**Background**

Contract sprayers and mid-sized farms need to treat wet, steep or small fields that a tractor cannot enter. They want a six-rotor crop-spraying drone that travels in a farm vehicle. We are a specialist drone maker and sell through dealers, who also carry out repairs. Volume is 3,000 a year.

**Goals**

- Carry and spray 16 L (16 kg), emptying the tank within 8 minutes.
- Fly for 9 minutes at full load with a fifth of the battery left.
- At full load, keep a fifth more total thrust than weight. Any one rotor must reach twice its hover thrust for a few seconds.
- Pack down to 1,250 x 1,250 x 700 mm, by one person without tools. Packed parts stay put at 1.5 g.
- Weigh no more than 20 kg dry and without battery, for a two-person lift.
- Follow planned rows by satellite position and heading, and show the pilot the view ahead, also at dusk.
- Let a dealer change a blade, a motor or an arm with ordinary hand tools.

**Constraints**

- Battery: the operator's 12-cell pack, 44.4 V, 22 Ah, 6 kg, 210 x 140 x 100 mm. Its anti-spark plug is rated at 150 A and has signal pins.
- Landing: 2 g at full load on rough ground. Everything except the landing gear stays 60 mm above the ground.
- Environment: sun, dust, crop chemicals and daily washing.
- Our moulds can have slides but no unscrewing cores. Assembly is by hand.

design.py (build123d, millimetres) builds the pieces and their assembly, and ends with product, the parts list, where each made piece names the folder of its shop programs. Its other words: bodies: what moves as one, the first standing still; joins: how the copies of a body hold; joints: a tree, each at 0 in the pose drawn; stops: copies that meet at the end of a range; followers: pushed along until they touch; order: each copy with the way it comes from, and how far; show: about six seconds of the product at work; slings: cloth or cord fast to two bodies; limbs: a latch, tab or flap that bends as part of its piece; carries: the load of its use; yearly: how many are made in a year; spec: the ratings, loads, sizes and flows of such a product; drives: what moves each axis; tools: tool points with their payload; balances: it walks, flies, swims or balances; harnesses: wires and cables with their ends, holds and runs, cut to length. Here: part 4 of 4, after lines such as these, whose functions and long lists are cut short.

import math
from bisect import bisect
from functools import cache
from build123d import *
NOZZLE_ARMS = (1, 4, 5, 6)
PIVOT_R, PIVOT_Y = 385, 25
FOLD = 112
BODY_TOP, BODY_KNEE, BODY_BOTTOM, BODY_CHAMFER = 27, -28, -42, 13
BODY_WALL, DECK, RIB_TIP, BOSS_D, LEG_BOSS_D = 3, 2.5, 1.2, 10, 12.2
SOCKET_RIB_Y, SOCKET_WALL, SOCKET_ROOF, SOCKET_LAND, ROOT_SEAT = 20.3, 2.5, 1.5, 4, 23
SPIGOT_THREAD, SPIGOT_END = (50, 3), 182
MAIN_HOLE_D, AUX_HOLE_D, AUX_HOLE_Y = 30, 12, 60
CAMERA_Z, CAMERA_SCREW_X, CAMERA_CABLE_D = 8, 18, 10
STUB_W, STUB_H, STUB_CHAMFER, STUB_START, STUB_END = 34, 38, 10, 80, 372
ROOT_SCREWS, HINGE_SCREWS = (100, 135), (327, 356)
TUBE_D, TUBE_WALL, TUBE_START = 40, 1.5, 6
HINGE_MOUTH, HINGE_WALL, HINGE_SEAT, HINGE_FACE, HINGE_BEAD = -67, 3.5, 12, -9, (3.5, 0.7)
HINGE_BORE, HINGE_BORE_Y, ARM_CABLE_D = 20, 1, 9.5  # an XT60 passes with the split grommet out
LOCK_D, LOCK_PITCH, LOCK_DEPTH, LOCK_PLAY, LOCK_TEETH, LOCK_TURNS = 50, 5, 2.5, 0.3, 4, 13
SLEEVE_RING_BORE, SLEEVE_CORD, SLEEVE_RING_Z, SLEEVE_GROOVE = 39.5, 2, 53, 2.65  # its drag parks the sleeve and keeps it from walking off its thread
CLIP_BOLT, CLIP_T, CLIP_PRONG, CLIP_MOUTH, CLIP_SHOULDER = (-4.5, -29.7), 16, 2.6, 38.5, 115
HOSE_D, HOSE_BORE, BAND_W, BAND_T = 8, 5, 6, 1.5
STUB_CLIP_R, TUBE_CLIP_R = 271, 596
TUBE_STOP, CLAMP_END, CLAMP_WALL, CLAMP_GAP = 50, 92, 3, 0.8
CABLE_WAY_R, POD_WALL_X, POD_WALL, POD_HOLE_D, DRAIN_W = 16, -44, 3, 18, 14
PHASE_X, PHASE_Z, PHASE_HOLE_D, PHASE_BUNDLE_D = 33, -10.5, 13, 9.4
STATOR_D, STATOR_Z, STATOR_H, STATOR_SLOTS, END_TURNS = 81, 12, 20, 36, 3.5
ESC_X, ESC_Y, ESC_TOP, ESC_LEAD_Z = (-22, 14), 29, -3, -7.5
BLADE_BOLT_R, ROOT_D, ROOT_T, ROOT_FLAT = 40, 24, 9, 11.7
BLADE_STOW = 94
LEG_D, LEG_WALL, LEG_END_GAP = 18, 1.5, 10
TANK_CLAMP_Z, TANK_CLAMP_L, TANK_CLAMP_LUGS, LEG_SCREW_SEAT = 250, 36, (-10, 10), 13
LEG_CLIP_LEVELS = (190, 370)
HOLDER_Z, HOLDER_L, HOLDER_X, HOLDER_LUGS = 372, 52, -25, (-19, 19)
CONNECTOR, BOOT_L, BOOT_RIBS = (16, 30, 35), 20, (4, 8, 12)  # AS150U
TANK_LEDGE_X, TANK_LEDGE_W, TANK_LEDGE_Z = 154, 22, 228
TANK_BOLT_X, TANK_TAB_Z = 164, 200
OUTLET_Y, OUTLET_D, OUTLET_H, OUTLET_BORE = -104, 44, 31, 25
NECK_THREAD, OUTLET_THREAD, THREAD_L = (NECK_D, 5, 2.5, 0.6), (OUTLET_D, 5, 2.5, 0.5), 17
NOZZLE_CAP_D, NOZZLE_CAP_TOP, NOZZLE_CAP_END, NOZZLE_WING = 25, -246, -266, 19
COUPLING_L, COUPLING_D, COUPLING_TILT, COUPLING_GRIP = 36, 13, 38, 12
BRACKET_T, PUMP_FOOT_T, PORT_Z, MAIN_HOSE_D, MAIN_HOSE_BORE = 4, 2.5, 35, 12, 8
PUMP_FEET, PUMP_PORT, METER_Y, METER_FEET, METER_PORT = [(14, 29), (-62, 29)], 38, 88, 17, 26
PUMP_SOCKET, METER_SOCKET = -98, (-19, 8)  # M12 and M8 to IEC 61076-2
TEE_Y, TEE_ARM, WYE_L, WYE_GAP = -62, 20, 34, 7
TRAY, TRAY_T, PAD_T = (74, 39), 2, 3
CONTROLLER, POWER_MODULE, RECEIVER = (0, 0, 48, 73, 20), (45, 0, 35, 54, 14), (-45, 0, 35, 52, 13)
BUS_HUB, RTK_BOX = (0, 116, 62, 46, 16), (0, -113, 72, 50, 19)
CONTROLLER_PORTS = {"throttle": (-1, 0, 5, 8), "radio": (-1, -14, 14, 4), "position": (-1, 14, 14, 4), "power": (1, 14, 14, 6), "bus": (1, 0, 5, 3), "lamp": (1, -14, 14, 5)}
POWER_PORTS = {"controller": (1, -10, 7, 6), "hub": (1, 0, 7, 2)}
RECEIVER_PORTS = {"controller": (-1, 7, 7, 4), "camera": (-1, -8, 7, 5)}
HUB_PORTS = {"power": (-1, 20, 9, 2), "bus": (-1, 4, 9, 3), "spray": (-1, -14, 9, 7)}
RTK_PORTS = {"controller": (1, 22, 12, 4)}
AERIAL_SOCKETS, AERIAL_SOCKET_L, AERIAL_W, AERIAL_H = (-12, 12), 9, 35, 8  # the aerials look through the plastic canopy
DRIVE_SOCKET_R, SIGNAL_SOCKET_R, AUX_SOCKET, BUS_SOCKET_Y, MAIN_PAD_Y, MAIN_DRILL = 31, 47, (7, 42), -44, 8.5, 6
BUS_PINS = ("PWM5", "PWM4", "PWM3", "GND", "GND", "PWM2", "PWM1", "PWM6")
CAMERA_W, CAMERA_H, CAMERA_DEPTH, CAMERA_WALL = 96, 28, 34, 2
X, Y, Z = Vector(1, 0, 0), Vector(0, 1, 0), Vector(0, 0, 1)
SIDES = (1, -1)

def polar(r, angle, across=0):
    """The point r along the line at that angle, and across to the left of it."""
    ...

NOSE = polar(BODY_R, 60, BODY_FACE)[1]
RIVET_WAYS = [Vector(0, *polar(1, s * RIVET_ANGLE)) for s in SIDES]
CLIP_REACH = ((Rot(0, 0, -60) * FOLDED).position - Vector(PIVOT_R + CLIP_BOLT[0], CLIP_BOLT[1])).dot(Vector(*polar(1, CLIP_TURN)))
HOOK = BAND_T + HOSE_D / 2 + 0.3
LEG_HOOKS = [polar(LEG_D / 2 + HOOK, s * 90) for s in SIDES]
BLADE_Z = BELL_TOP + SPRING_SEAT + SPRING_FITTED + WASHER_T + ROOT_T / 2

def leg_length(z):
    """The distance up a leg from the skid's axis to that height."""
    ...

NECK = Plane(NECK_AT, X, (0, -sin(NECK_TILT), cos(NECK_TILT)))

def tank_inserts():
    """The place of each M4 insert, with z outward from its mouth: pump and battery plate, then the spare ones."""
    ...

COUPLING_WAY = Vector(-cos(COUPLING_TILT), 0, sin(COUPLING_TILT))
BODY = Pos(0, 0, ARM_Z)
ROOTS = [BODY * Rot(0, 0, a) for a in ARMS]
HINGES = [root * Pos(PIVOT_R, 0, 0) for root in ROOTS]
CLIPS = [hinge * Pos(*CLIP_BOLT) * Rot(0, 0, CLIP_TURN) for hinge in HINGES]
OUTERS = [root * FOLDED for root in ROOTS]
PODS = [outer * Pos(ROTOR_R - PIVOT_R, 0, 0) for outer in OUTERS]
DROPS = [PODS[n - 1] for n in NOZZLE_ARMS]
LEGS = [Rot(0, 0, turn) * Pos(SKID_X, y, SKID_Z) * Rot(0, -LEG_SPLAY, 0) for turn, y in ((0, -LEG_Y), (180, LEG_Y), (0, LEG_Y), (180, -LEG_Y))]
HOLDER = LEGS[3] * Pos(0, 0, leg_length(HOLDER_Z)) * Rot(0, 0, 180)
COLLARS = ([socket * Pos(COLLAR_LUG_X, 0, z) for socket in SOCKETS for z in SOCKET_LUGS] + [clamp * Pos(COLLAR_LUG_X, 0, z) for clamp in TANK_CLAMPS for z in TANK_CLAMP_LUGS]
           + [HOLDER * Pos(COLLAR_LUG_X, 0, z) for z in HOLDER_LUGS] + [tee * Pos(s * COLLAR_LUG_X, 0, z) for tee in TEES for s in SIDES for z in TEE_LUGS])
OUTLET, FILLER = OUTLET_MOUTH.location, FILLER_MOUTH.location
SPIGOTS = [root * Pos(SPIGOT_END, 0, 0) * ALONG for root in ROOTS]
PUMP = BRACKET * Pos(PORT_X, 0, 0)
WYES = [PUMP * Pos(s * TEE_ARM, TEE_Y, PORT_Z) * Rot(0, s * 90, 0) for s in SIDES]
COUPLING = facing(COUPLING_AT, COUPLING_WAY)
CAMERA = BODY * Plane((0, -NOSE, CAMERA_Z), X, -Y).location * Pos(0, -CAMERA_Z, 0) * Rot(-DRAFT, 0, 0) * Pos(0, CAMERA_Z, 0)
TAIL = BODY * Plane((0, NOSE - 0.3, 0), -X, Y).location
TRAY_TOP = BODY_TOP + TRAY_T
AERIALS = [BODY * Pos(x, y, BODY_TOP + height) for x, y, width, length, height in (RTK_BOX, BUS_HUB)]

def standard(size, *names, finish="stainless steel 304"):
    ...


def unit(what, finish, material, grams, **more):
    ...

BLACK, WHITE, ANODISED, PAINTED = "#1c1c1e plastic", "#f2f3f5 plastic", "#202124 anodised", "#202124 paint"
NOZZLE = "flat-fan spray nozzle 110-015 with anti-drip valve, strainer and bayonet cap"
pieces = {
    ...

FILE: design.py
    "Riser hose": unit("polyurethane hose 8 mm, bore 5, 156 long", "clear", "TPU", 5),
    "Suction hose": unit("polyurethane hose 12 mm, bore 8, 120 long", "clear", "TPU", 6),
    "Meter hose": unit("polyurethane hose 12 mm, bore 8, 48 long", "clear", "TPU", 4),
    "Nozzle valve": unit(NOZZLE, BLACK, "PA6", 28),
    "Nozzle cap": unit(NOZZLE, "#18d028 plastic", "PA6", 10),
    "Bracket washer": unit("heavy washer DIN 7349 M4, 12 x 4.3 x 1.6", "stainless steel 304", "stainless steel 304", 1.2),

    **standard("BEARING 6901", "Bearing inner ring", "Bearing outer ring"),
    **standard("ISO7380 M3x6", "Pump screw"),
    **standard("ISO7380 M3x8", "Hinge screw"),
    **standard("ISO4762 M3x8", "Plate screw", "Root screw", "Lid screw"),
    **standard("ISO4762 M3x8", "Canopy screw", finish="blackened steel"),
    **standard("ISO4762 M3x10", "Hub screw"),
    **standard("ISO4762 M3x16", "Collar screw", "Neck screw"),
    **standard("ISO7380 M4x10", "Strip screw"),
    **standard("ISO7380 M4x12", "Bracket screw"),
    **standard("ISO4762 M4x12", "Socket screw"),
    **standard("ISO4762 M4x16", "Clamp screw"),
    **standard("ISO4762 M4x65", "Clip bolt"),
    **standard("ISO7380 M5x10", "Shaft screw"),
    **standard("ISO4762 M5x25", "Blade bolt"),
    **standard("ISO7380 M5x45", "Tank bolt"),
    **standard("ISO4762 M5x65", "Pivot bolt"),
    **standard("TAPPING 2.9x9.5", "Camera screw", "Board screw", "Tether screw", "Mount screw", "Connector screw", "Leg screw"),
    **standard("ISO10511 M3", "Collar nut", "Neck nut"),
    **standard("ISO10511 M4", "Clip nut"),
    **standard("ISO7040 M5", "Pivot nut", "Tank nut"),
    **standard(f"ORING {SLEEVE_RING_BORE}x{SLEEVE_CORD}", "Sleeve ring", finish="black rubber"),
}


def spot(place, *point):
    """A point of a placed piece, in the product's frame."""
    return [round(v, 3) for v in (place * Pos(*Vector(*point))).position]


def way(place, *direction):
    return [round(v, 6) for v in (place * Pos(*Vector(*direction))).position - place.position]


def copies(name, count, group=1):
    """The copies of a piece in one of several like groups."""
    return [f"{name}-{(group - 1) * count + k + 1}" for k in range(count)]


def put(names, direction=None, travel=30, place=Location()):
    step = {"put": [names] if isinstance(names, str) else names}
    return step if direction is None else {**step, "from": way(place, direction), "travel": travel}


def screw_on(name, neck, size):
    return {**put(name, Z, 24, neck), "lead": size[1], "at": spot(neck, 0, 0, 0)}


def screw_cap(name, body, neck, size, turns, seated):
    return {"name": name, "type": "screw", "on": "frame", "moves": body, "at": spot(neck, 0, 0, -5), "axis": way(neck, Z), "pitch": size[1], "range": [0, 360 * turns],
            "comes_out": True, "holds_by": seated}


def blades_of(n):
    return copies("Blade CW" if n % 2 else "Blade CCW", 2, (n + 1) // 2)


bodies, joints, stops, drives, joins, limbs, followers = {"frame": ["Centre body-1"]}, [], [], [], [], [], []
UNFOLD = {f"fold {n}": -FOLD for n in range(1, 7)}
LOCK = {f"lock {n}": -360 * LOCK_TURNS for n in range(1, 7)}
SPREAD = {f"blade {n}{side}": -s * BLADE_STOW for n in range(1, 7) for side, s in zip("ab", SIDES)}
LOCKED_SCREWS = [("Shaft screw", 1, "Motor shaft"), ("Hub screw", 4, "Bell cap"), ("Blade bolt", 2, "Propeller hub"), ("Clamp screw", 4, "Motor base"),
                 ("Lid screw", 4, "Motor base"), ("Hinge screw", 8, "Arm stub"), ("Root screw", 4, "Arm stub")]
AJAR = 45  # a folded arm's pod lies across the next arm's hinge, and swings this far to let it open


def opened(n, count):
    """The moves that straighten so many arms, up to arm n."""
    return {f"fold {(n - k - 1) % 6 + 1}": -AJAR if k == count else -FOLD for k in range(count, -1, -1)}


for n, (hinge, outer, pod) in enumerate(zip(HINGES, OUTERS, PODS), 1):
    tube, base, catch = f"Arm tube-{n}", f"Motor base-{n}", f"Arm clip-{n % 6 + 1}"
    bodies[f"arm {n}"] = ([f"{name}-{n}" for name in ("Outer hinge", "Arm tube", "Motor base", "Clamp cap", "Speed controller", "Pod lamp", "Pod grommet", "Phase grommet",
                                                       "Lid gasket", "Pod lid", "Stator", "Bearing spacer", "Circlip")]
                          + copies("Tube rivet", 2, n) + copies("Clamp screw", 4, n) + copies("Lid screw", 4, n) + copies("Bearing outer ring", 2, n))
    bodies[f"sleeve {n}"], bodies[f"root cap {n}"] = [f"Lock sleeve-{n}", f"Sleeve ring-{n}"], [f"Root cap-{n}"]
    bodies[f"bell {n}"] = ([f"{name}-{n}" for name in ("Magnet ring", "Bell cap", "Motor shaft", "Shaft spacer", "Shaft washer", "Shaft screw", "Propeller hub", "Propeller strap")]
                           + [copy for name in ("Bearing inner ring", "Blade bolt", "Blade bush", "Wave spring") for copy in copies(name, 2, n)]
                           + copies("Hub screw", 4, n) + copies("Blade washer", 4, n))
    joints += [
        {"name": f"fold {n}", "type": "hinge", "on": "frame", "moves": f"arm {n}", "at": spot(hinge, 0, PIVOT_Y, 0), "axis": [0, 0, 1], "range": [-FOLD, 0], "holds_by": [catch, tube],
         "after": opened(n - 1, 0)},
        {"name": f"lock {n}", "type": "screw", "on": f"arm {n}", "moves": f"sleeve {n}", "at": spot(outer, 100, 0, 0), "axis": way(outer, X), "pitch": LOCK_PITCH,
         "range": [-360 * LOCK_TURNS, 0], "after": opened(n, 1), "comes_out": True,  # it slides 65 mm along the tube, and only the last four turns are thread
         "holds_by": [f"Sleeve ring-{n}", tube]},
        screw_cap(f"gland {n}", f"root cap {n}", SPIGOTS[n - 1], SPIGOT_THREAD, 4, [f"Root seal-{n}", f"Root cap-{n}"]),
        {"name": f"rotor {n}", "type": "hinge", "on": f"arm {n}", "moves": f"bell {n}", "at": spot(pod, 0, 0, STATOR_Z), "axis": [0, 0, 1],
         "after": {**opened(n, 2), **{f"blade {n}{side}": SPREAD[f"blade {n}{side}"] for side in "ab"}}}]
    for side, s, blade, washer in zip("ab", SIDES, blades_of(n), copies("Blade washer", 4, n)[0::2]):
        bodies[f"blade {n}{side}"] = [blade]
        joints.append({"name": f"blade {n}{side}", "type": "hinge", "on": f"bell {n}", "moves": f"blade {n}{side}", "at": spot(pod, 0, s * BLADE_BOLT_R, BLADE_Z), "axis": [0, 0, 1],
                       "range": sorted((0, -2 * s * BLADE_STOW)), "after": opened(n, 2), "holds_by": [washer, blade]})
    stops += [{"joint": f"fold {n}", "at": -FOLD, "between": [tube, f"Inner hinge-{n}"]}, {"joint": f"fold {n}", "at": 0, "between": [tube, catch]},
              {"joint": f"lock {n}", "at": -360 * LOCK_TURNS, "between": [f"Lock sleeve-{n}", f"Outer hinge-{n}"]}]
    for side, s in zip(("upper", "lower"), SIDES):
        prong = f"{side} prong {n}"
        limbs.append({"name": prong, "of": catch, "box": [[CLIP_REACH - 9, -CLIP_T, min(s * 14, s * 30)], [CLIP_REACH + 20, CLIP_T, max(s * 14, s * 30)]],
                      "at": spot(CLIPS[n % 6], CLIP_REACH - 9, 0, s * 19.3), "axis": way(CLIPS[n % 6], -Y * s), "range": [0, 3.1]})
        followers.append({"joint": prong, "between": [prong, tube], "toward": -1})
    # 0.095 N m/A; a 38 kg hover takes 2.4 N m, and 3900 rpm take 6
    drives.append({"joint": f"rotor {n}", "by": [f"Stator-{n}", f"Magnet ring-{n}"], "rated": 3, "peak": 6, "speed": 23400, "brake": False})
    joins += [[f"Inner hinge-{n}", f"Arm stub-{n}", "glue"], [f"Clamp cap-{n}", tube, "clamp"], [f"Motor shaft-{n}", f"Bell cap-{n}", "press"],
              [f"Stator-{n}", base, "glue"], [f"Magnet ring-{n}", f"Bell cap-{n}", "glue"],  # retaining compound for 180 C
              [f"Outer hinge-{n}", tube, "glue"], *[[rivet, tube, "stake"] for rivet in copies("Tube rivet", 2, n)],  # epoxy on abraded and primed faces, then riveted
              [f"Arm socket-{n}", "Centre body-1", "overmould"],
              [f"Speed controller-{n}", base, "glue"]]  # bedded in heat-conducting potting
    # Medium-strength thread locker, which a hex key undoes
    joins += [[screw, f"{into}-{n}", "glue"] for name, count, into in LOCKED_SCREWS for screw in copies(name, count, n)]

bodies["filler cap"] = ["Filler cap-1", "Filler gasket-1", "Vent valve-1"]
joints.append(screw_cap("filler", "filler cap", FILLER, NECK_THREAD, 4, ["Filler gasket-1", "Filler neck-1"]))

for k, n in enumerate(NOZZLE_ARMS, 1):
    bodies[f"arm {n}"] += ([f"{name}-{k}" for name in ("Tube hose clip", "Nozzle mount", "Drop tube", "Nozzle valve", "Nozzle cap", "Riser hose", "Hose coupling")]
                           + copies("Mount screw", 4, k) + copies("Release ring", 2, k))
    joins += [[f"Drop tube-{k}", f"Nozzle mount-{k}", "glue"], [f"Nozzle valve-{k}", f"Drop tube-{k}", "glue"],
              [f"Tube hose clip-{k}", f"Arm tube-{n}", "press"], [f"Stub hose clip-{k}", f"Arm stub-{n}", "press"],  # closed, stretched bands in place of snap-on clips
              [f"Riser hose-{k}", f"Nozzle valve-{k}", "press"], [f"Hose coupling-{k}", f"Riser hose-{k}", "press"]]  # the toothed collets of push-in fittings

for k in range(1, 5):
    joins += [[f"Leg socket-{k}", f"Leg-{k}", "clamp"], [f"Tank clamp-{k}", f"Leg-{k}", "clamp"],
              [f"Skid tee-{k}", f"Leg-{k}", "clamp"], [f"Skid tee-{k}", f"Skid-{2 - k % 2}", "clamp"], [f"Skid sleeve-{k}", f"Skid-{(k + 1) // 2}", "press"]]

joins += [
    # Knurled inserts, set with heat
    *[[name, "Centre body-1", "press"] for name in copies("Canopy insert", 6) + copies("Plate insert", 4) + copies("Socket insert", 16)],
    # Self-adhesive foam and double-sided tape
    *[[name, "Centre body-1", "glue"] for name in ("Canopy seal-1", "Bus hub-1", "RTK box-1")],
    *[[name, "Controller plate-1", "glue"] for name in ("Damping pad-1", "Power module-1", "Receiver-1")], ["Flight controller-1", "Damping pad-1", "glue"],
    ["Satellite aerial-1", "RTK box-1", "glue"], ["Satellite aerial-2", "Bus hub-1", "glue"],
    # Thread locker
    *[[name, "Pump bracket-1", "glue"] for name in copies("Pump screw", 6)],
    # The collets of push-in fittings
    ["Pump tee-1", "Pump-1", "press"], ["Hose wye-1", "Pump tee-1", "press"], ["Hose wye-2", "Pump tee-1", "press"],

    ["Tail lens-1", "Centre body-1", "glue"], ["Status lamp-1", "Tail lens-1", "glue"], ["Camera-1", "Camera housing-1", "glue"], ["Connector holder-1", "Leg-4", "clamp"],
    ["Main grommet-1", "Centre body-1", "snap"], ["Strainer-1", "Outlet neck-1", "press"],
    ["Neck collar-1", "Filler neck-1", "clamp"], ["Filler neck-1", "Tank-1", "weld"], ["Outlet neck-1", "Tank-1", "weld"],
    *[[name, f"Leg-{k}", "press"] for k in (1, 2) for name in copies("Leg hose clip", len(LEG_CLIP_LEVELS), k)],
]


def collar_steps(first):
    """Nuts and screws of the slit collar whose lugs have these numbers."""
    numbers = (first, first + 1)
    return [put([f"Collar nut-{k}" for k in numbers], Y, 10, COLLARS[first - 1]), put([f"Collar screw-{k}" for k in numbers], -Y, 20, COLLARS[first - 1])]


def gear_steps():
    steps = [put(copies("Leg socket", 4), -Z), put(copies("Socket screw", 16), -Z, 15)]
    for k, leg in enumerate(LEGS, 1):
        steps += [put(f"Leg-{k}", -Z, 60, leg), *collar_steps(2 * k - 1)]
        if k == 4:
            steps += [put("Connector holder-1", -Z, 420, leg), *collar_steps(17), put(["Main connector-1", "Connector boot-1"], Y, 60), put(copies("Connector screw", 2), Y, 12)]
        clips = copies("Leg hose clip", 2, k) if k < 3 else []
        steps += [put(name, -Z, 420, leg) for name in clips[1:]]
        steps += [put(f"Tank clamp-{k}", -Z, 290, leg), put(f"Leg screw-{k}", X, 15, leg), *collar_steps(2 * k + 7), put(f"Tank nut-{k}", Y, 20)]
        steps += [put(name, -Z, 220, leg) for name in clips[:1]]
        steps.append(put(f"Skid tee-{k}", -Z, 40, leg))
    steps += [put(copies("Skid", 2), Y, 400), *[step for first in range(19, len(COLLARS), 2) for step in collar_steps(first)]]
    return steps + [put(copies("Skid sleeve", 4)[0::2], Y, 200), put(copies("Skid sleeve", 4)[1::2], -Y, 200)]


def arm_steps(n):
    root, outer, pod = ROOTS[n - 1], OUTERS[n - 1], PODS[n - 1]
    nozzle = [NOZZLE_ARMS.index(n) + 1] if n in NOZZLE_ARMS else []
    upper, lower = zip(copies("Bearing outer ring", 2, n), copies("Bearing inner ring", 2, n))
    screws = copies("Hinge screw", 8, n)
    return [
        {"group": f"stub {n}", "steps": [
            put(f"Arm stub-{n}"), put(f"Inner hinge-{n}", X, 60, root), put(screws[0:4:2], Z, 10), put(screws[1:4:2], -Z, 10), put(screws[4::2], Y, 10, root), put(screws[5::2], -Y, 10, root),
            put(f"Arm clip-{n}", -Y, 30, root), put(f"Clip bolt-{n}", Z, 70), put(f"Clip nut-{n}", -Z, 12),
            *[put(f"Stub hose clip-{k}", -X, 200, root) for k in nozzle]]},
        put(f"Root seal-{n}", X, 10, root), screw_on(f"Root cap-{n}", SPIGOTS[n - 1], SPIGOT_THREAD),
        put(f"@stub {n}", X, 110, root), put(copies("Root screw", 4, n)[0::2], Z, 15), put(copies("Root screw", 4, n)[1::2], -Z, 30),
    ], [
        {"group": f"bell {n}", "steps": [put(f"Bell cap-{n}"), put(f"Motor shaft-{n}", Z, 45), put(f"Magnet ring-{n}", -Z, 40)]},
        {"group": f"pod {n}", "steps": [
            put(f"Motor base-{n}"), put(list(upper), -Z, 55), put(f"Phase grommet-{n}", Z), put(f"Stator-{n}", Z), put(f"@bell {n}", Z, 40),
            put([f"Bearing spacer-{n}", f"Shaft spacer-{n}"], -Z, 50), put(list(lower), -Z, 35), put(f"Circlip-{n}", -Z),
            put(f"Shaft washer-{n}", -Z), put(f"Shaft screw-{n}", -Z, 35), put([f"Speed controller-{n}", f"Pod lamp-{n}"], -Z)]},
        {"group": f"sleeve {n}", "steps": [put(f"Lock sleeve-{n}"), put(f"Sleeve ring-{n}", X, 15, outer)]},
        {"group": f"arm {n}", "steps": [
            put(f"Arm tube-{n}"), put(f"Outer hinge-{n}", Y, 50, outer), *[put(rivet, out, 15, outer) for rivet, out in zip(copies("Tube rivet", 2, n), RIVET_WAYS)],
            put(f"@sleeve {n}", X, 330, outer), *[put(f"Tube hose clip-{k}", X, 200, outer) for k in nozzle],
            put(f"@pod {n}", -Z, 70), put(f"Clamp cap-{n}", Z, 45), put(copies("Clamp screw", 4, n), Z)]},
        put(f"@arm {n}", Vector(*polar(1, -30), 0), 80, outer), put(f"Pivot bolt-{n}", Z, 70), put(f"Pivot nut-{n}", -Z, 12),
        put(f"Arm grommet-{n}", X, 20, root), {"put": [f"Pod grommet-{n}"], "path": [way(pod, X * 10), [0, 0, -30]]},
        put(f"Lid gasket-{n}", -Z), put(f"Pod lid-{n}", -Z), put(copies("Lid screw", 4, n), -Z, 12)]


def nozzle_steps(k):
    pod = DROPS[k - 1]
    return [put(f"Nozzle mount-{k}", -Z), put(copies("Mount screw", 4, k), -Z, 12), put(f"Drop tube-{k}", -Z), put([f"Nozzle valve-{k}", f"Nozzle cap-{k}"], -Z),
            {"put": [f"Riser hose-{k}"], "path": [[0, 0, 12], way(pod, Y * 30)]}, put([f"Hose coupling-{k}", *copies("Release ring", 2, k)], COUPLING_WAY, 15, pod)]


def propeller_steps(n):
    """Blades go on in pairs matched to 0.1 g, and each rotor is then balanced to G6.3 with putty in its bell."""
    washers = copies("Blade washer", 4, n)
    stack = [copies("Blade bush", 2, n), copies("Wave spring", 2, n), washers[0::2], blades_of(n), washers[1::2]]
    return [put(names, Z) for names in (f"Propeller hub-{n}", copies("Hub screw", 4, n), *stack, f"Propeller strap-{n}", copies("Blade bolt", 2, n))]


tank_steps = [
    put(["Tank-1", *copies("Tank insert", len(tank_inserts()))]),  # they leave the mould as one, each insert shut in by its hexagon and waist
    put("Filler neck-1", NECK.z_dir), put("Outlet neck-1", -Z),
    put("Neck collar-1", NECK.z_dir, 45), put("Neck nut-1", -X, 12), put("Neck screw-1", X, 20),
    {"group": "filler cap", "steps": [put("Filler cap-1"), put("Filler gasket-1", -NECK.z_dir)]}, screw_on("@filler cap", FILLER, NECK_THREAD),
    put("Cap tether-1", NECK.z_dir, 50), put("Vent valve-1", NECK.z_dir), put("Tether screw-1", -Y, 15, FILLER),
    put(copies("Strip spacer", 2), Z, 40), put("Plate strip-1", Z, 40), put(copies("Strip screw", 2), Z),
    {"put": ["Battery plate-1"], "path": [[0, 20, 0], [0, 0, 40]]}, put("Thumb screw-1", Z),
    put("Strainer-1", -Z, 40), put("Outlet gasket-1", -Z), screw_on("Outlet cap-1", OUTLET, OUTLET_THREAD), put("Outlet elbow-1", -Z),
    put("Pump bracket-1", Z, 30, PUMP), put(copies("Bracket washer", 4), Z, 15, PUMP), put(copies("Bracket screw", 4), Z, 15, PUMP), put("Suction hose-1", X),
    put("Flow meter-1", -Y, 30, PUMP), put("Meter hose-1", -Y, 30, PUMP), {"put": ["Pump-1"], "path": [way(PUMP, -Y * 13), way(PUMP, Z * 50)]}, put(copies("Pump screw", 6), Z, 10, PUMP),
    put("Pump tee-1", -Y, 20, PUMP), put("Hose wye-1", X), put("Hose wye-2", -X)]

order = [
    put(copies("Arm socket", 6)), put("Centre body-1", Z, 80),  # moulded over them
    put(copies("Canopy insert", 6) + copies("Plate insert", 4), Z, 12), put(copies("Socket insert", 16), -Z, 12),
    put("Main grommet-1", -Z, 12), *gear_steps(),
    put("Distribution board-1", Z, 80), put(copies("Board screw", 4), Z, 80),
    *[step for stage in (0, 1) for n in range(1, 7) for step in arm_steps(n)[stage]],
    {"group": "tank", "steps": tank_steps}, {"put": ["@tank"], "path": [[0, 0, -68], [0, -400, 0]]},
    put(copies("Tank sleeve", 4), -Z, 45), put(copies("Tank tab", 4), -Z), put(copies("Tank bolt", 4), -Z, 45),
    *[step for k in range(1, 5) for step in nozzle_steps(k)],
    {"group": "camera", "steps": [put("Camera housing-1"), put(["Camera-1", *copies("Camera lamp", 2)], -Z, 45, CAMERA)]},
    put("Camera grommet-1", -Y, 12),  # round the camera's lead, once its plug has passed the bare hole
    put("@camera", -Y), put(copies("Camera screw", 2), Z, 45, CAMERA),
    {"group": "tail lamp", "steps": [put("Tail lens-1"), put("Status lamp-1", -Y, 10)]}, put("@tail lamp", Z),
    put("Controller plate-1", Z), put(copies("Plate screw", 4), Z), put(["Damping pad-1", "Power module-1", "Receiver-1", "Bus hub-1", "RTK box-1"], Z), put("Flight controller-1", Z),
    put(copies("Satellite aerial", 2), Z), put("Pump grommet-1", -Z, 12), put("Canopy seal-1", Z), put("Canopy-1", Z, 60), put(copies("Canopy screw", 6), Z),
    *[step for n in range(1, 7) for step in propeller_steps(n)],
]


# Rails
#   44.4 V: the operator's 12-cell pack, through the anti-spark main connector and 2 x 16 mm2 to the board; 95 A in a loaded hover.
#     The pack has its own protection, and reports current, cell voltages and charge by CAN on the connector's signal pins.
#     One rotor may take 65 A for seconds; the flight controller is set to hold the sum of the six to the connector's 150 A.
#     The six drives have no fuse, which could stop a rotor in flight; each controller limits its current.
#     That can't stop a short in an arm's lead, so each lead still needs a fuse at the board that blows only on a short.
#   5 V, 3 A: power module to flight controller, and on from there to receiver, camera, RTK box and status lamp.
#   12 V, 2 A: power module to bus hub and flow meter.
# Loads
#   Rotor n: the speed controller in its pod; power from Jn and throttle from J1n through "Arm n"; the stator through "Phases n".
#   Pump: its own driver, from J7 behind a 5 A fuse; its throttle, the flow meter's pulses and the pack's CAN go to the bus hub, all through "Spray".
#   Power module: from J8 behind a 5 A fuse; it passes the pack's voltage to the flight controller, for the low-battery warning and landing.
#   RTK box: its two aerials through "Aerial n", which also feed them.
# The amps of the drives' wires are those of the rated 3 N m. The operator adds the pack and its straps.
# Stopping: the flight controller drops all six throttles when disarmed by radio; pulling the main connector cuts all power.
BOARD = "Distribution board-1"
STUB_HOOK, TUBE_HOOK = -STUB_H / 2 - HOOK, -TUBE_D / 2 - HOOK
CASES = {"Flight controller-1": (CONTROLLER, CONTROLLER_PORTS, TRAY_TOP + PAD_T), "Power module-1": (POWER_MODULE, POWER_PORTS, TRAY_TOP),
         "Receiver-1": (RECEIVER, RECEIVER_PORTS, TRAY_TOP), "Bus hub-1": (BUS_HUB, HUB_PORTS, BODY_TOP), "RTK box-1": (RTK_BOX, RTK_PORTS, BODY_TOP)}


def terminal(copy, by, place, at, out, row=None, **more):
    return {"on": copy, "by": by, "at": spot(place, at), "out": way(place, out), **({"row": way(place, row)} if row else {}), **more}


def port(copy, name):
    (x, y, width, length, height), ports, floor = CASES[copy]
    side, across, z, pins = ports[name]
    return terminal(copy, f"JST GH {pins}", BODY, (x + across, y + side * length / 2, floor + z), Y * side, X, keyed="label and length")


def on_board(ref, **more):
    return {"board": BOARD, "ref": ref, **more}


def hold(kind, copy, place, at, along):
    return {kind: copy, "at": spot(place, at), "along": way(place, along)}


def split_grommet(copy, place, at, along):
    """It goes in round a lead whose plugs have passed the bare hole."""
    return {**hold("by", copy, place, at, along), "after": copy}


def under_canopy(via):
    """A run from its lengths, holds and points in the body's frame."""
    return ["a", *(spot(BODY, v) if isinstance(v, tuple) else v for v in via), "b"]


def patch_lead(name, a, b, via, *cores, holds=None):
    """A pin-to-pin lead under the canopy; cores: net, colour and amps of each."""
    return {"name": name, "after": "Flight controller-1", "ends": {"a": a, "b": b}, "holds": holds or {}, "runs": [{"via": under_canopy(via), "cover": "twisted"}],
            "wires": [[net, f"a.{k}", f"b.{k}", f"AWG26 {colour}", amps] for k, (net, colour, amps) in enumerate(cores, 1)]}


def taped(copy, place, at, along):
    return {"tape": {"by": "tape", **hold("on", copy, place, at, along)}}


def arm_harnesses(n):
    root, hinge, outer, pod, esc = ROOTS[n - 1], HINGES[n - 1], OUTERS[n - 1], PODS[n - 1], f"Speed controller-{n}"
    coils = pod * Pos(PHASE_X, 0, STATOR_Z - END_TURNS)
    round_pivot = [spot(hinge, 14, 4, 0), spot(hinge, 28, 24, 0), spot(outer, 20, 0, 0)]
    return [
        {"name": f"Arm {n}", "after": f"Pivot nut-{n}",  # the lead is fed through the tube as the pod goes on
         "ends": {"power": on_board(f"J{n}", keyed="alike"), "signal": on_board(f"J{10 + n}", keyed="each lies under its own arm"),
                  "esc": terminal(esc, "lead", pod, (ESC_X[0], 0, ESC_LEAD_Z), -X, Y, pitch=5)},
         "holds": {"fork": {"at": spot(root, STUB_START + 5, 0, 3), "along": way(root, X)}, "grommet": split_grommet(f"Arm grommet-{n}", hinge, (HINGE_FACE - 2, HINGE_BORE_Y, 0), X),
                   "pod": split_grommet(f"Pod grommet-{n}", pod, (POD_WALL_X + POD_WALL / 2, 0, ESC_LEAD_Z), X)},
         "runs": [["power", 73, spot(root, 45, 0, 16), "fork"], ["signal", 55, spot(root, 55, 0, -6), "fork"],
                  {"via": ["fork", 290, "grommet", 456, *round_pivot, spot(pod, -CLAMP_END, 0, -4), "pod", 21, "esc"], "cover": "braid"}],
         "wires": [["VBAT", "power.2", "esc.2", "AWG12 silicone red", 23], ["GND", "power.1", "esc.3", "AWG12 silicone black", 23],
                   [f"PWM{n}", "signal.1", "esc.1", "AWG26 silicone white", 0.01], ["GND", "signal.2", "esc.4", "AWG26 silicone black", 0.01]]},
        {"name": f"Phases {n}", "after": esc,
         "ends": {"esc": terminal(esc, "solder", pod, (ESC_X[1], 0, PHASE_Z), X, Y, pitch=7),  # the joints are then sealed with silicone
                  "coils": terminal(f"Stator-{n}", "lead", coils, (0, 0, 0), -Z, pins={str(k): spot(coils, *polar(2.7, 120 * k + 120), 0) for k in (1, 2, 3)})},
         "runs": [["esc", 31, "coils"]],
         "wires": [[phase, f"esc.{k}", f"coils.{k}", f"AWG12 silicone {colour}", 32] for k, (phase, colour) in enumerate(zip("UVW", ("blue", "yellow", "orange")), 1)]}]


def aerial_lead(k, via, holds=None):
    """From a patch aerial to its socket on the RTK box."""
    x, y, width, length, height = RTK_BOX
    ends = {"a": terminal(f"Satellite aerial-{k}", "lead", AERIALS[k - 1], (-AERIAL_W / 2, -AERIAL_SOCKETS[k - 1], AERIAL_H / 3), -X),
            "b": terminal("RTK box-1", "SMA", BODY, (-width / 2 - AERIAL_SOCKET_L, y + AERIAL_SOCKETS[k - 1], BODY_TOP + height / 2), -X, keyed="label and length")}
    return {"name": f"Aerial {k}", "after": f"Satellite aerial-{k}", "ends": ends, "holds": holds or {}, "runs": [under_canopy(via)],
            "cables": [{"kind": "coax RG178", "d": 1.8, "from": "a", "to": "b"}]}


def radio_aerial(k, side):
    """A wire aerial of the receiver, led out from the metal plate along a rib."""
    ends = {"a": terminal("Receiver-1", "lead", BODY, (RECEIVER[0] - RECEIVER[2] / 2, side * SOCKET_RIB_Y, TRAY_TOP + 3), -X),
            "b": terminal("Centre body-1", "open", BODY, (-150, side * SOCKET_RIB_Y, BODY_TOP + 2), X)}
    return {"name": f"Radio aerial {k}", "after": "Receiver-1", "ends": ends, "holds": taped("Centre body-1", BODY, (-118, side * SOCKET_RIB_Y, BODY_TOP + 1), -X),
            "runs": [["a", 57, "tape", 33, "b"]], "cables": [{"kind": "coax 1.13", "d": 1.1, "from": "a", "to": "b"}]}


def spray_hose(k, side, hook):
    """From a wye up the front leg on that side of x, then out under the arm; hook: which of the leg clips' two."""
    n, number = NOZZLE_ARMS[k - 1], SIDES.index(side) + 1
    root, outer, pod, leg = ROOTS[n - 1], OUTERS[n - 1], PODS[n - 1], LEGS[number - 1]
    y = LEG_HOOKS[0][1] * hook * side
    holds = {name: hold("by", clip, leg, (0, y, leg_length(z)), Z) for name, clip, z in zip(("low", "high"), copies("Leg hose clip", 2, number), LEG_CLIP_LEVELS)}
    holds["stub"] = hold("by", f"Stub hose clip-{k}", root, (STUB_CLIP_R, 0, STUB_HOOK), X)
    holds["tube"] = hold("by", f"Tube hose clip-{k}", outer, (TUBE_CLIP_R - PIVOT_R, 0, TUBE_HOOK), X)
    holds["hinge"] = hold("tie", f"Inner hinge-{n}", root, (sum(HINGE_SCREWS) / 2, 0, STUB_HOOK - 3), X)
    front = hook < 0
    run = ["a", 345 - 55 * side, [side * 175, 75 + 25 * hook, 115], "low", 195, spot(leg, 0, 1.4 * y, leg_length(TANK_CLAMP_Z)), "high", 230 if front else 210, "stub",
           72, "hinge", 284, spot(root, PIVOT_R + 5, 50, -42), "tube", 195, spot(pod, -130, 8, -42), "b"]
    ends = {"a": terminal(f"Hose wye-{number}", "fitting", WYES[number - 1], (0, -hook * WYE_GAP, WYE_L), Z), "b": terminal(f"Release ring-{2 * k}", "fitting", pod * COUPLING, Z * COUPLING_L, Z)}
    return {"name": f"Hose {n}", "after": "Hose coupling-4", "ends": ends, "holds": holds, "runs": [run], "cables": [{"kind": "clear PU hose", "d": HOSE_D, "from": "a", "to": "b"}]}


def main_wire(name, pad, net, colour, side, length):
    """One pole of the main lead, from its pad through its own hole in the grommet, and over the battery's room to the connector."""
    points = [[-18, side * MAIN_PAD_Y - 15, 434], [-100, -58, 420 - 6 * side], [-162, -30, 383 - 8 * side]]
    return {"name": name, "after": BOARD,
            "ends": {"pad": on_board(pad, out=[0, 0, -1]), "plug": terminal("Connector boot-1", "lead", CONNECTOR_BACK, (0, 0, -6 * side), -Y)},
            "holds": {"grommet": hold("by", "Main grommet-1", BODY, (0, side * MAIN_PAD_Y, BODY_BOTTOM), -Z)},
            "runs": [["pad", 12, "grommet", length, *points, "plug"]], "wires": [[net, "pad.1", "plug.1", f"16 mm2 silicone {colour}", 95]]}


def leg_tie(z):
    return hold("tie", "Leg-4", LEGS[3], (0, -LEG_D / 2 - 3, leg_length(z)), -Z)


CONNECTOR_BACK = HOLDER * Pos(HOLDER_X, 16 - CONNECTOR[1] - BOOT_L, 0)
GROUND, FC = ("GND", "black", 0.8), "Flight controller-1"
harnesses = [
    main_wire("Main plus", "J20", "VBAT", "red", 1, 290), main_wire("Main minus", "J21", "GND", "black", -1, 275),
    *[harness for n in range(1, 7) for harness in arm_harnesses(n)],
    {"name": "Spray", "after": "Bus hub-1",
     "ends": {"power": on_board("J7", keyed="alike"), "hub": port("Bus hub-1", "spray"), "pack": terminal("Connector boot-1", "lead", CONNECTOR_BACK, (0, 0, 13), -Y, X, pitch=1.5),
              "pump": terminal("Pump-1", "M12 4", PUMP, (PUMP_SOCKET, 0, PORT_Z), -X, Y), "meter": terminal("Flow meter-1", "M8 3", PUMP * Pos(0, METER_Y, 0), (*METER_SOCKET, PORT_Z), -X, Y)},
     "holds": {"well": {"at": spot(BODY, 0, AUX_HOLE_Y, -20), "along": [0, 0, -1]}, "grommet": split_grommet("Pump grommet-1", BODY, (0, AUX_HOLE_Y, BODY_BOTTOM + 2), -Z),
               "branch": {"at": [-70, 78, 428], "along": [-1, 0.2, -0.3]}, "top": leg_tie(325), "low": leg_tie(195), "fork": {"at": [-160, 72, 118], "along": [1, 0, 0]}},
     "runs": [["power", 44, spot(BODY, -4, 51, 2), "well"], ["hub", 85, spot(BODY, -8, 62, 25), "well"],
              {"via": ["well", 20.5, "grommet", 95, [-30, 70, 438], "branch", 150, [-105, 85, 415], [-142, 82, 360], "top", 145, spot(LEGS[3], 0, -18, leg_length(TANK_CLAMP_Z)),
                       "low", 125, [-210, 74, 135], "fork"], "cover": "braid"},
              {"via": ["branch", 170, [-100, 40, 412], [-135, -5, 398], "pack"], "cover": "twisted"}, {"via": ["fork", 90, "pump"], "cover": "sleeve"},
              {"via": ["fork", 205, "meter"], "cover": "sleeve"}],
     "wires": [["PUMP", "power.2", "pump.1", "AWG20 silicone red", 1.4], ["GND", "power.1", "pump.3", "AWG20 silicone black", 1.4],
               ["PUMP_PWM", "hub.1", "pump.4", "AWG26 white", 0.01], ["GND", "hub.2", "pump.2", "AWG26 black", 0.01],
               ["+12V", "hub.3", "meter.1", "AWG26 red", 0.02], ["FLOW", "hub.4", "meter.4", "AWG26 yellow", 0.01], ["GND", "hub.5", "meter.3", "AWG26 black", 0.02],
               ["CANH", "hub.6", "pack.1", "AWG26 orange", 0.05], ["CANL", "hub.7", "pack.2", "AWG26 green", 0.05]]},
    {"name": "Control supply", "after": FC,
     "ends": {"board": on_board("J8", keyed="alike"), "module": terminal("Power module-1", "lead", BODY, (POWER_MODULE[0] + 10, POWER_MODULE[3] / 2, TRAY_TOP + 5), Y, X, pitch=2.5)},
     "runs": [["board", 95, spot(BODY, 14, 50, 22), spot(BODY, 40, 50, 33), "module"]],
     "wires": [["CONTROL", "board.2", "module.1", "AWG20 silicone red", 0.5], ["GND", "board.1", "module.2", "AWG20 silicone black", 0.5]]},
    patch_lead("Throttles", on_board("J17"), port(FC, "throttle"), [75, (0, -58, 20)], *((net, "black" if net == "GND" else "white", 0.01) for net in BUS_PINS)),
    patch_lead("Controller supply", port("Power module-1", "controller"), port(FC, "power"), [55, (26, 56, 43)],
               *2 * [("+5V", "red", 1)], ("VSENSE+", "white", 0.01), ("VSENSE-", "blue", 0.01), *2 * [("GND", "black", 1)]),
    patch_lead("Hub supply", port("Power module-1", "hub"), port("Bus hub-1", "power"), [70, (38, 62, 39)], ("+12V", "red", 0.5), GROUND),
    patch_lead("CAN bus", port(FC, "bus"), port("Bus hub-1", "bus"), [55], ("CANH", "yellow", 0.05), ("CANL", "green", 0.05), GROUND),
    patch_lead("Radio", port("Receiver-1", "controller"), port(FC, "radio"), [60, (-27, -56, 42)], ("+5V", "red", 0.8), ("SBUS", "white", 0.01), ("TELEMETRY", "yellow", 0.01), GROUND),
    patch_lead("Position", port("RTK box-1", "controller"), port(FC, "position"), [50], ("+5V", "red", 0.4), ("TX>RX", "yellow", 0.01), ("RX>TX", "white", 0.01), GROUND),
    patch_lead("Camera", terminal("Camera-1", "lead", CAMERA, Z * (CAMERA_DEPTH - CAMERA_WALL - 16), -Z, X, pitch=1.2), port("Receiver-1", "camera"),
               [18, "grommet", 108, (0, 10 - NOSE, CAMERA_Z + 4), (-6, -154, 30), (-42, -142, 31), "tape", 95],
               ("+5V", "red", 0.6), ("VIDEO+", "yellow", 0.01), ("VIDEO-", "green", 0.01), ("LAMPS", "white", 0.01), GROUND,
               holds={"grommet": hold("by", "Camera grommet-1", CAMERA, -Z * BODY_WALL / 2, -Z), **taped("RTK box-1", BODY, (-RTK_BOX[2] / 2 - 2, RTK_BOX[1], 30), Y)}),
    patch_lead("Status", terminal("Status lamp-1", "lead", TAIL, (0, BODY_TOP - 5, -BODY_WALL - 3), -Z, X, pitch=1.2), port(FC, "lamp"), [80, (-8, 150, 32), (-36, 142, 33), "tape", 90],
               ("+5V", "red", 0.1), ("RED", "orange", 0.01), ("GREEN", "green", 0.01), ("BLUE", "blue", 0.01), GROUND,
               holds=taped("Bus hub-1", BODY, (-BUS_HUB[2] / 2 - 2, BUS_HUB[1], 35), -Y)),
    aerial_lead(1, [85, (-58, -101, 49), (-72, -113, 43)]),
    aerial_lead(2, [130, (-50, 80, 46), "tape", 120, (-76, -84, 37)], taped("Receiver-1", BODY, (-56, 0, TRAY_TOP + RECEIVER[4] + 1.2), -Y)),
    radio_aerial(1, 1), radio_aerial(2, -1),
    spray_hose(1, 1, 1), spray_hose(2, -1, 1), spray_hose(3, -1, -1), spray_hose(4, 1, -1),  # the clear hoses
]


product = {
    "name": "Six-rotor folding crop sprayer, 16 L",
    "yearly": 3000,
    "pieces": pieces,
    "bodies": bodies,
    "joins": joins,
    "joints": joints,
    "stops": stops,
    "limbs": limbs,
    "followers": followers,
    "slings": [["Cap tether-1", "frame", "filler cap"]],  # a rubber strap whose eye turns on the cap
    "drives": drives,
    "tools": [{"on": "Tank-1", "at": [0, 0, TANK_LEDGE_Z], "payload_kg": 16}],  # the liquid
    "balances": True,  # it flies
    "harnesses": harnesses,
    "order": order,
    "show": [{"move": UNFOLD, "seconds": 2}, {"move": LOCK, "seconds": 1}, {"move": SPREAD, "seconds": 1},
             {"move": {f"rotor {n}": 1440 * (-1) ** n for n in range(1, 7)}, "seconds": 3, "steady": True}],
    "carries": [{"on": ["Tank-1"], "newtons": 157}, {"on": ["Battery plate-1"], "newtons": 60}],
    "spec": {
        "grams": 15200, "volts": 44.4, "watts": 4200, "size": [1102, 979, 600],
        "loads": [{"in": "Tank-1", "bar": 0.05},  # vented: 0.2 m of liquid at 2.5 g
                  {"on": "Main connector-1", "newtons": 100, "way": [0, 1, 0]}],  # pulling the battery's plug
        "flows": [{"of": "water", "bar": 0.05, "in": [0, OUTLET_Y, TANK_TAB_Z], "out": spot(PUMP, 0, PUMP_PORT, PORT_Z), "bore": 4},
                  {"of": "water", "bar": 3.5, "in": spot(DROPS[0] * COUPLING, 0, 0, COUPLING_L - 5), "out": spot(DROPS[0], 0, 0, NOZZLE_CAP_END), "bore": 3}]},
}
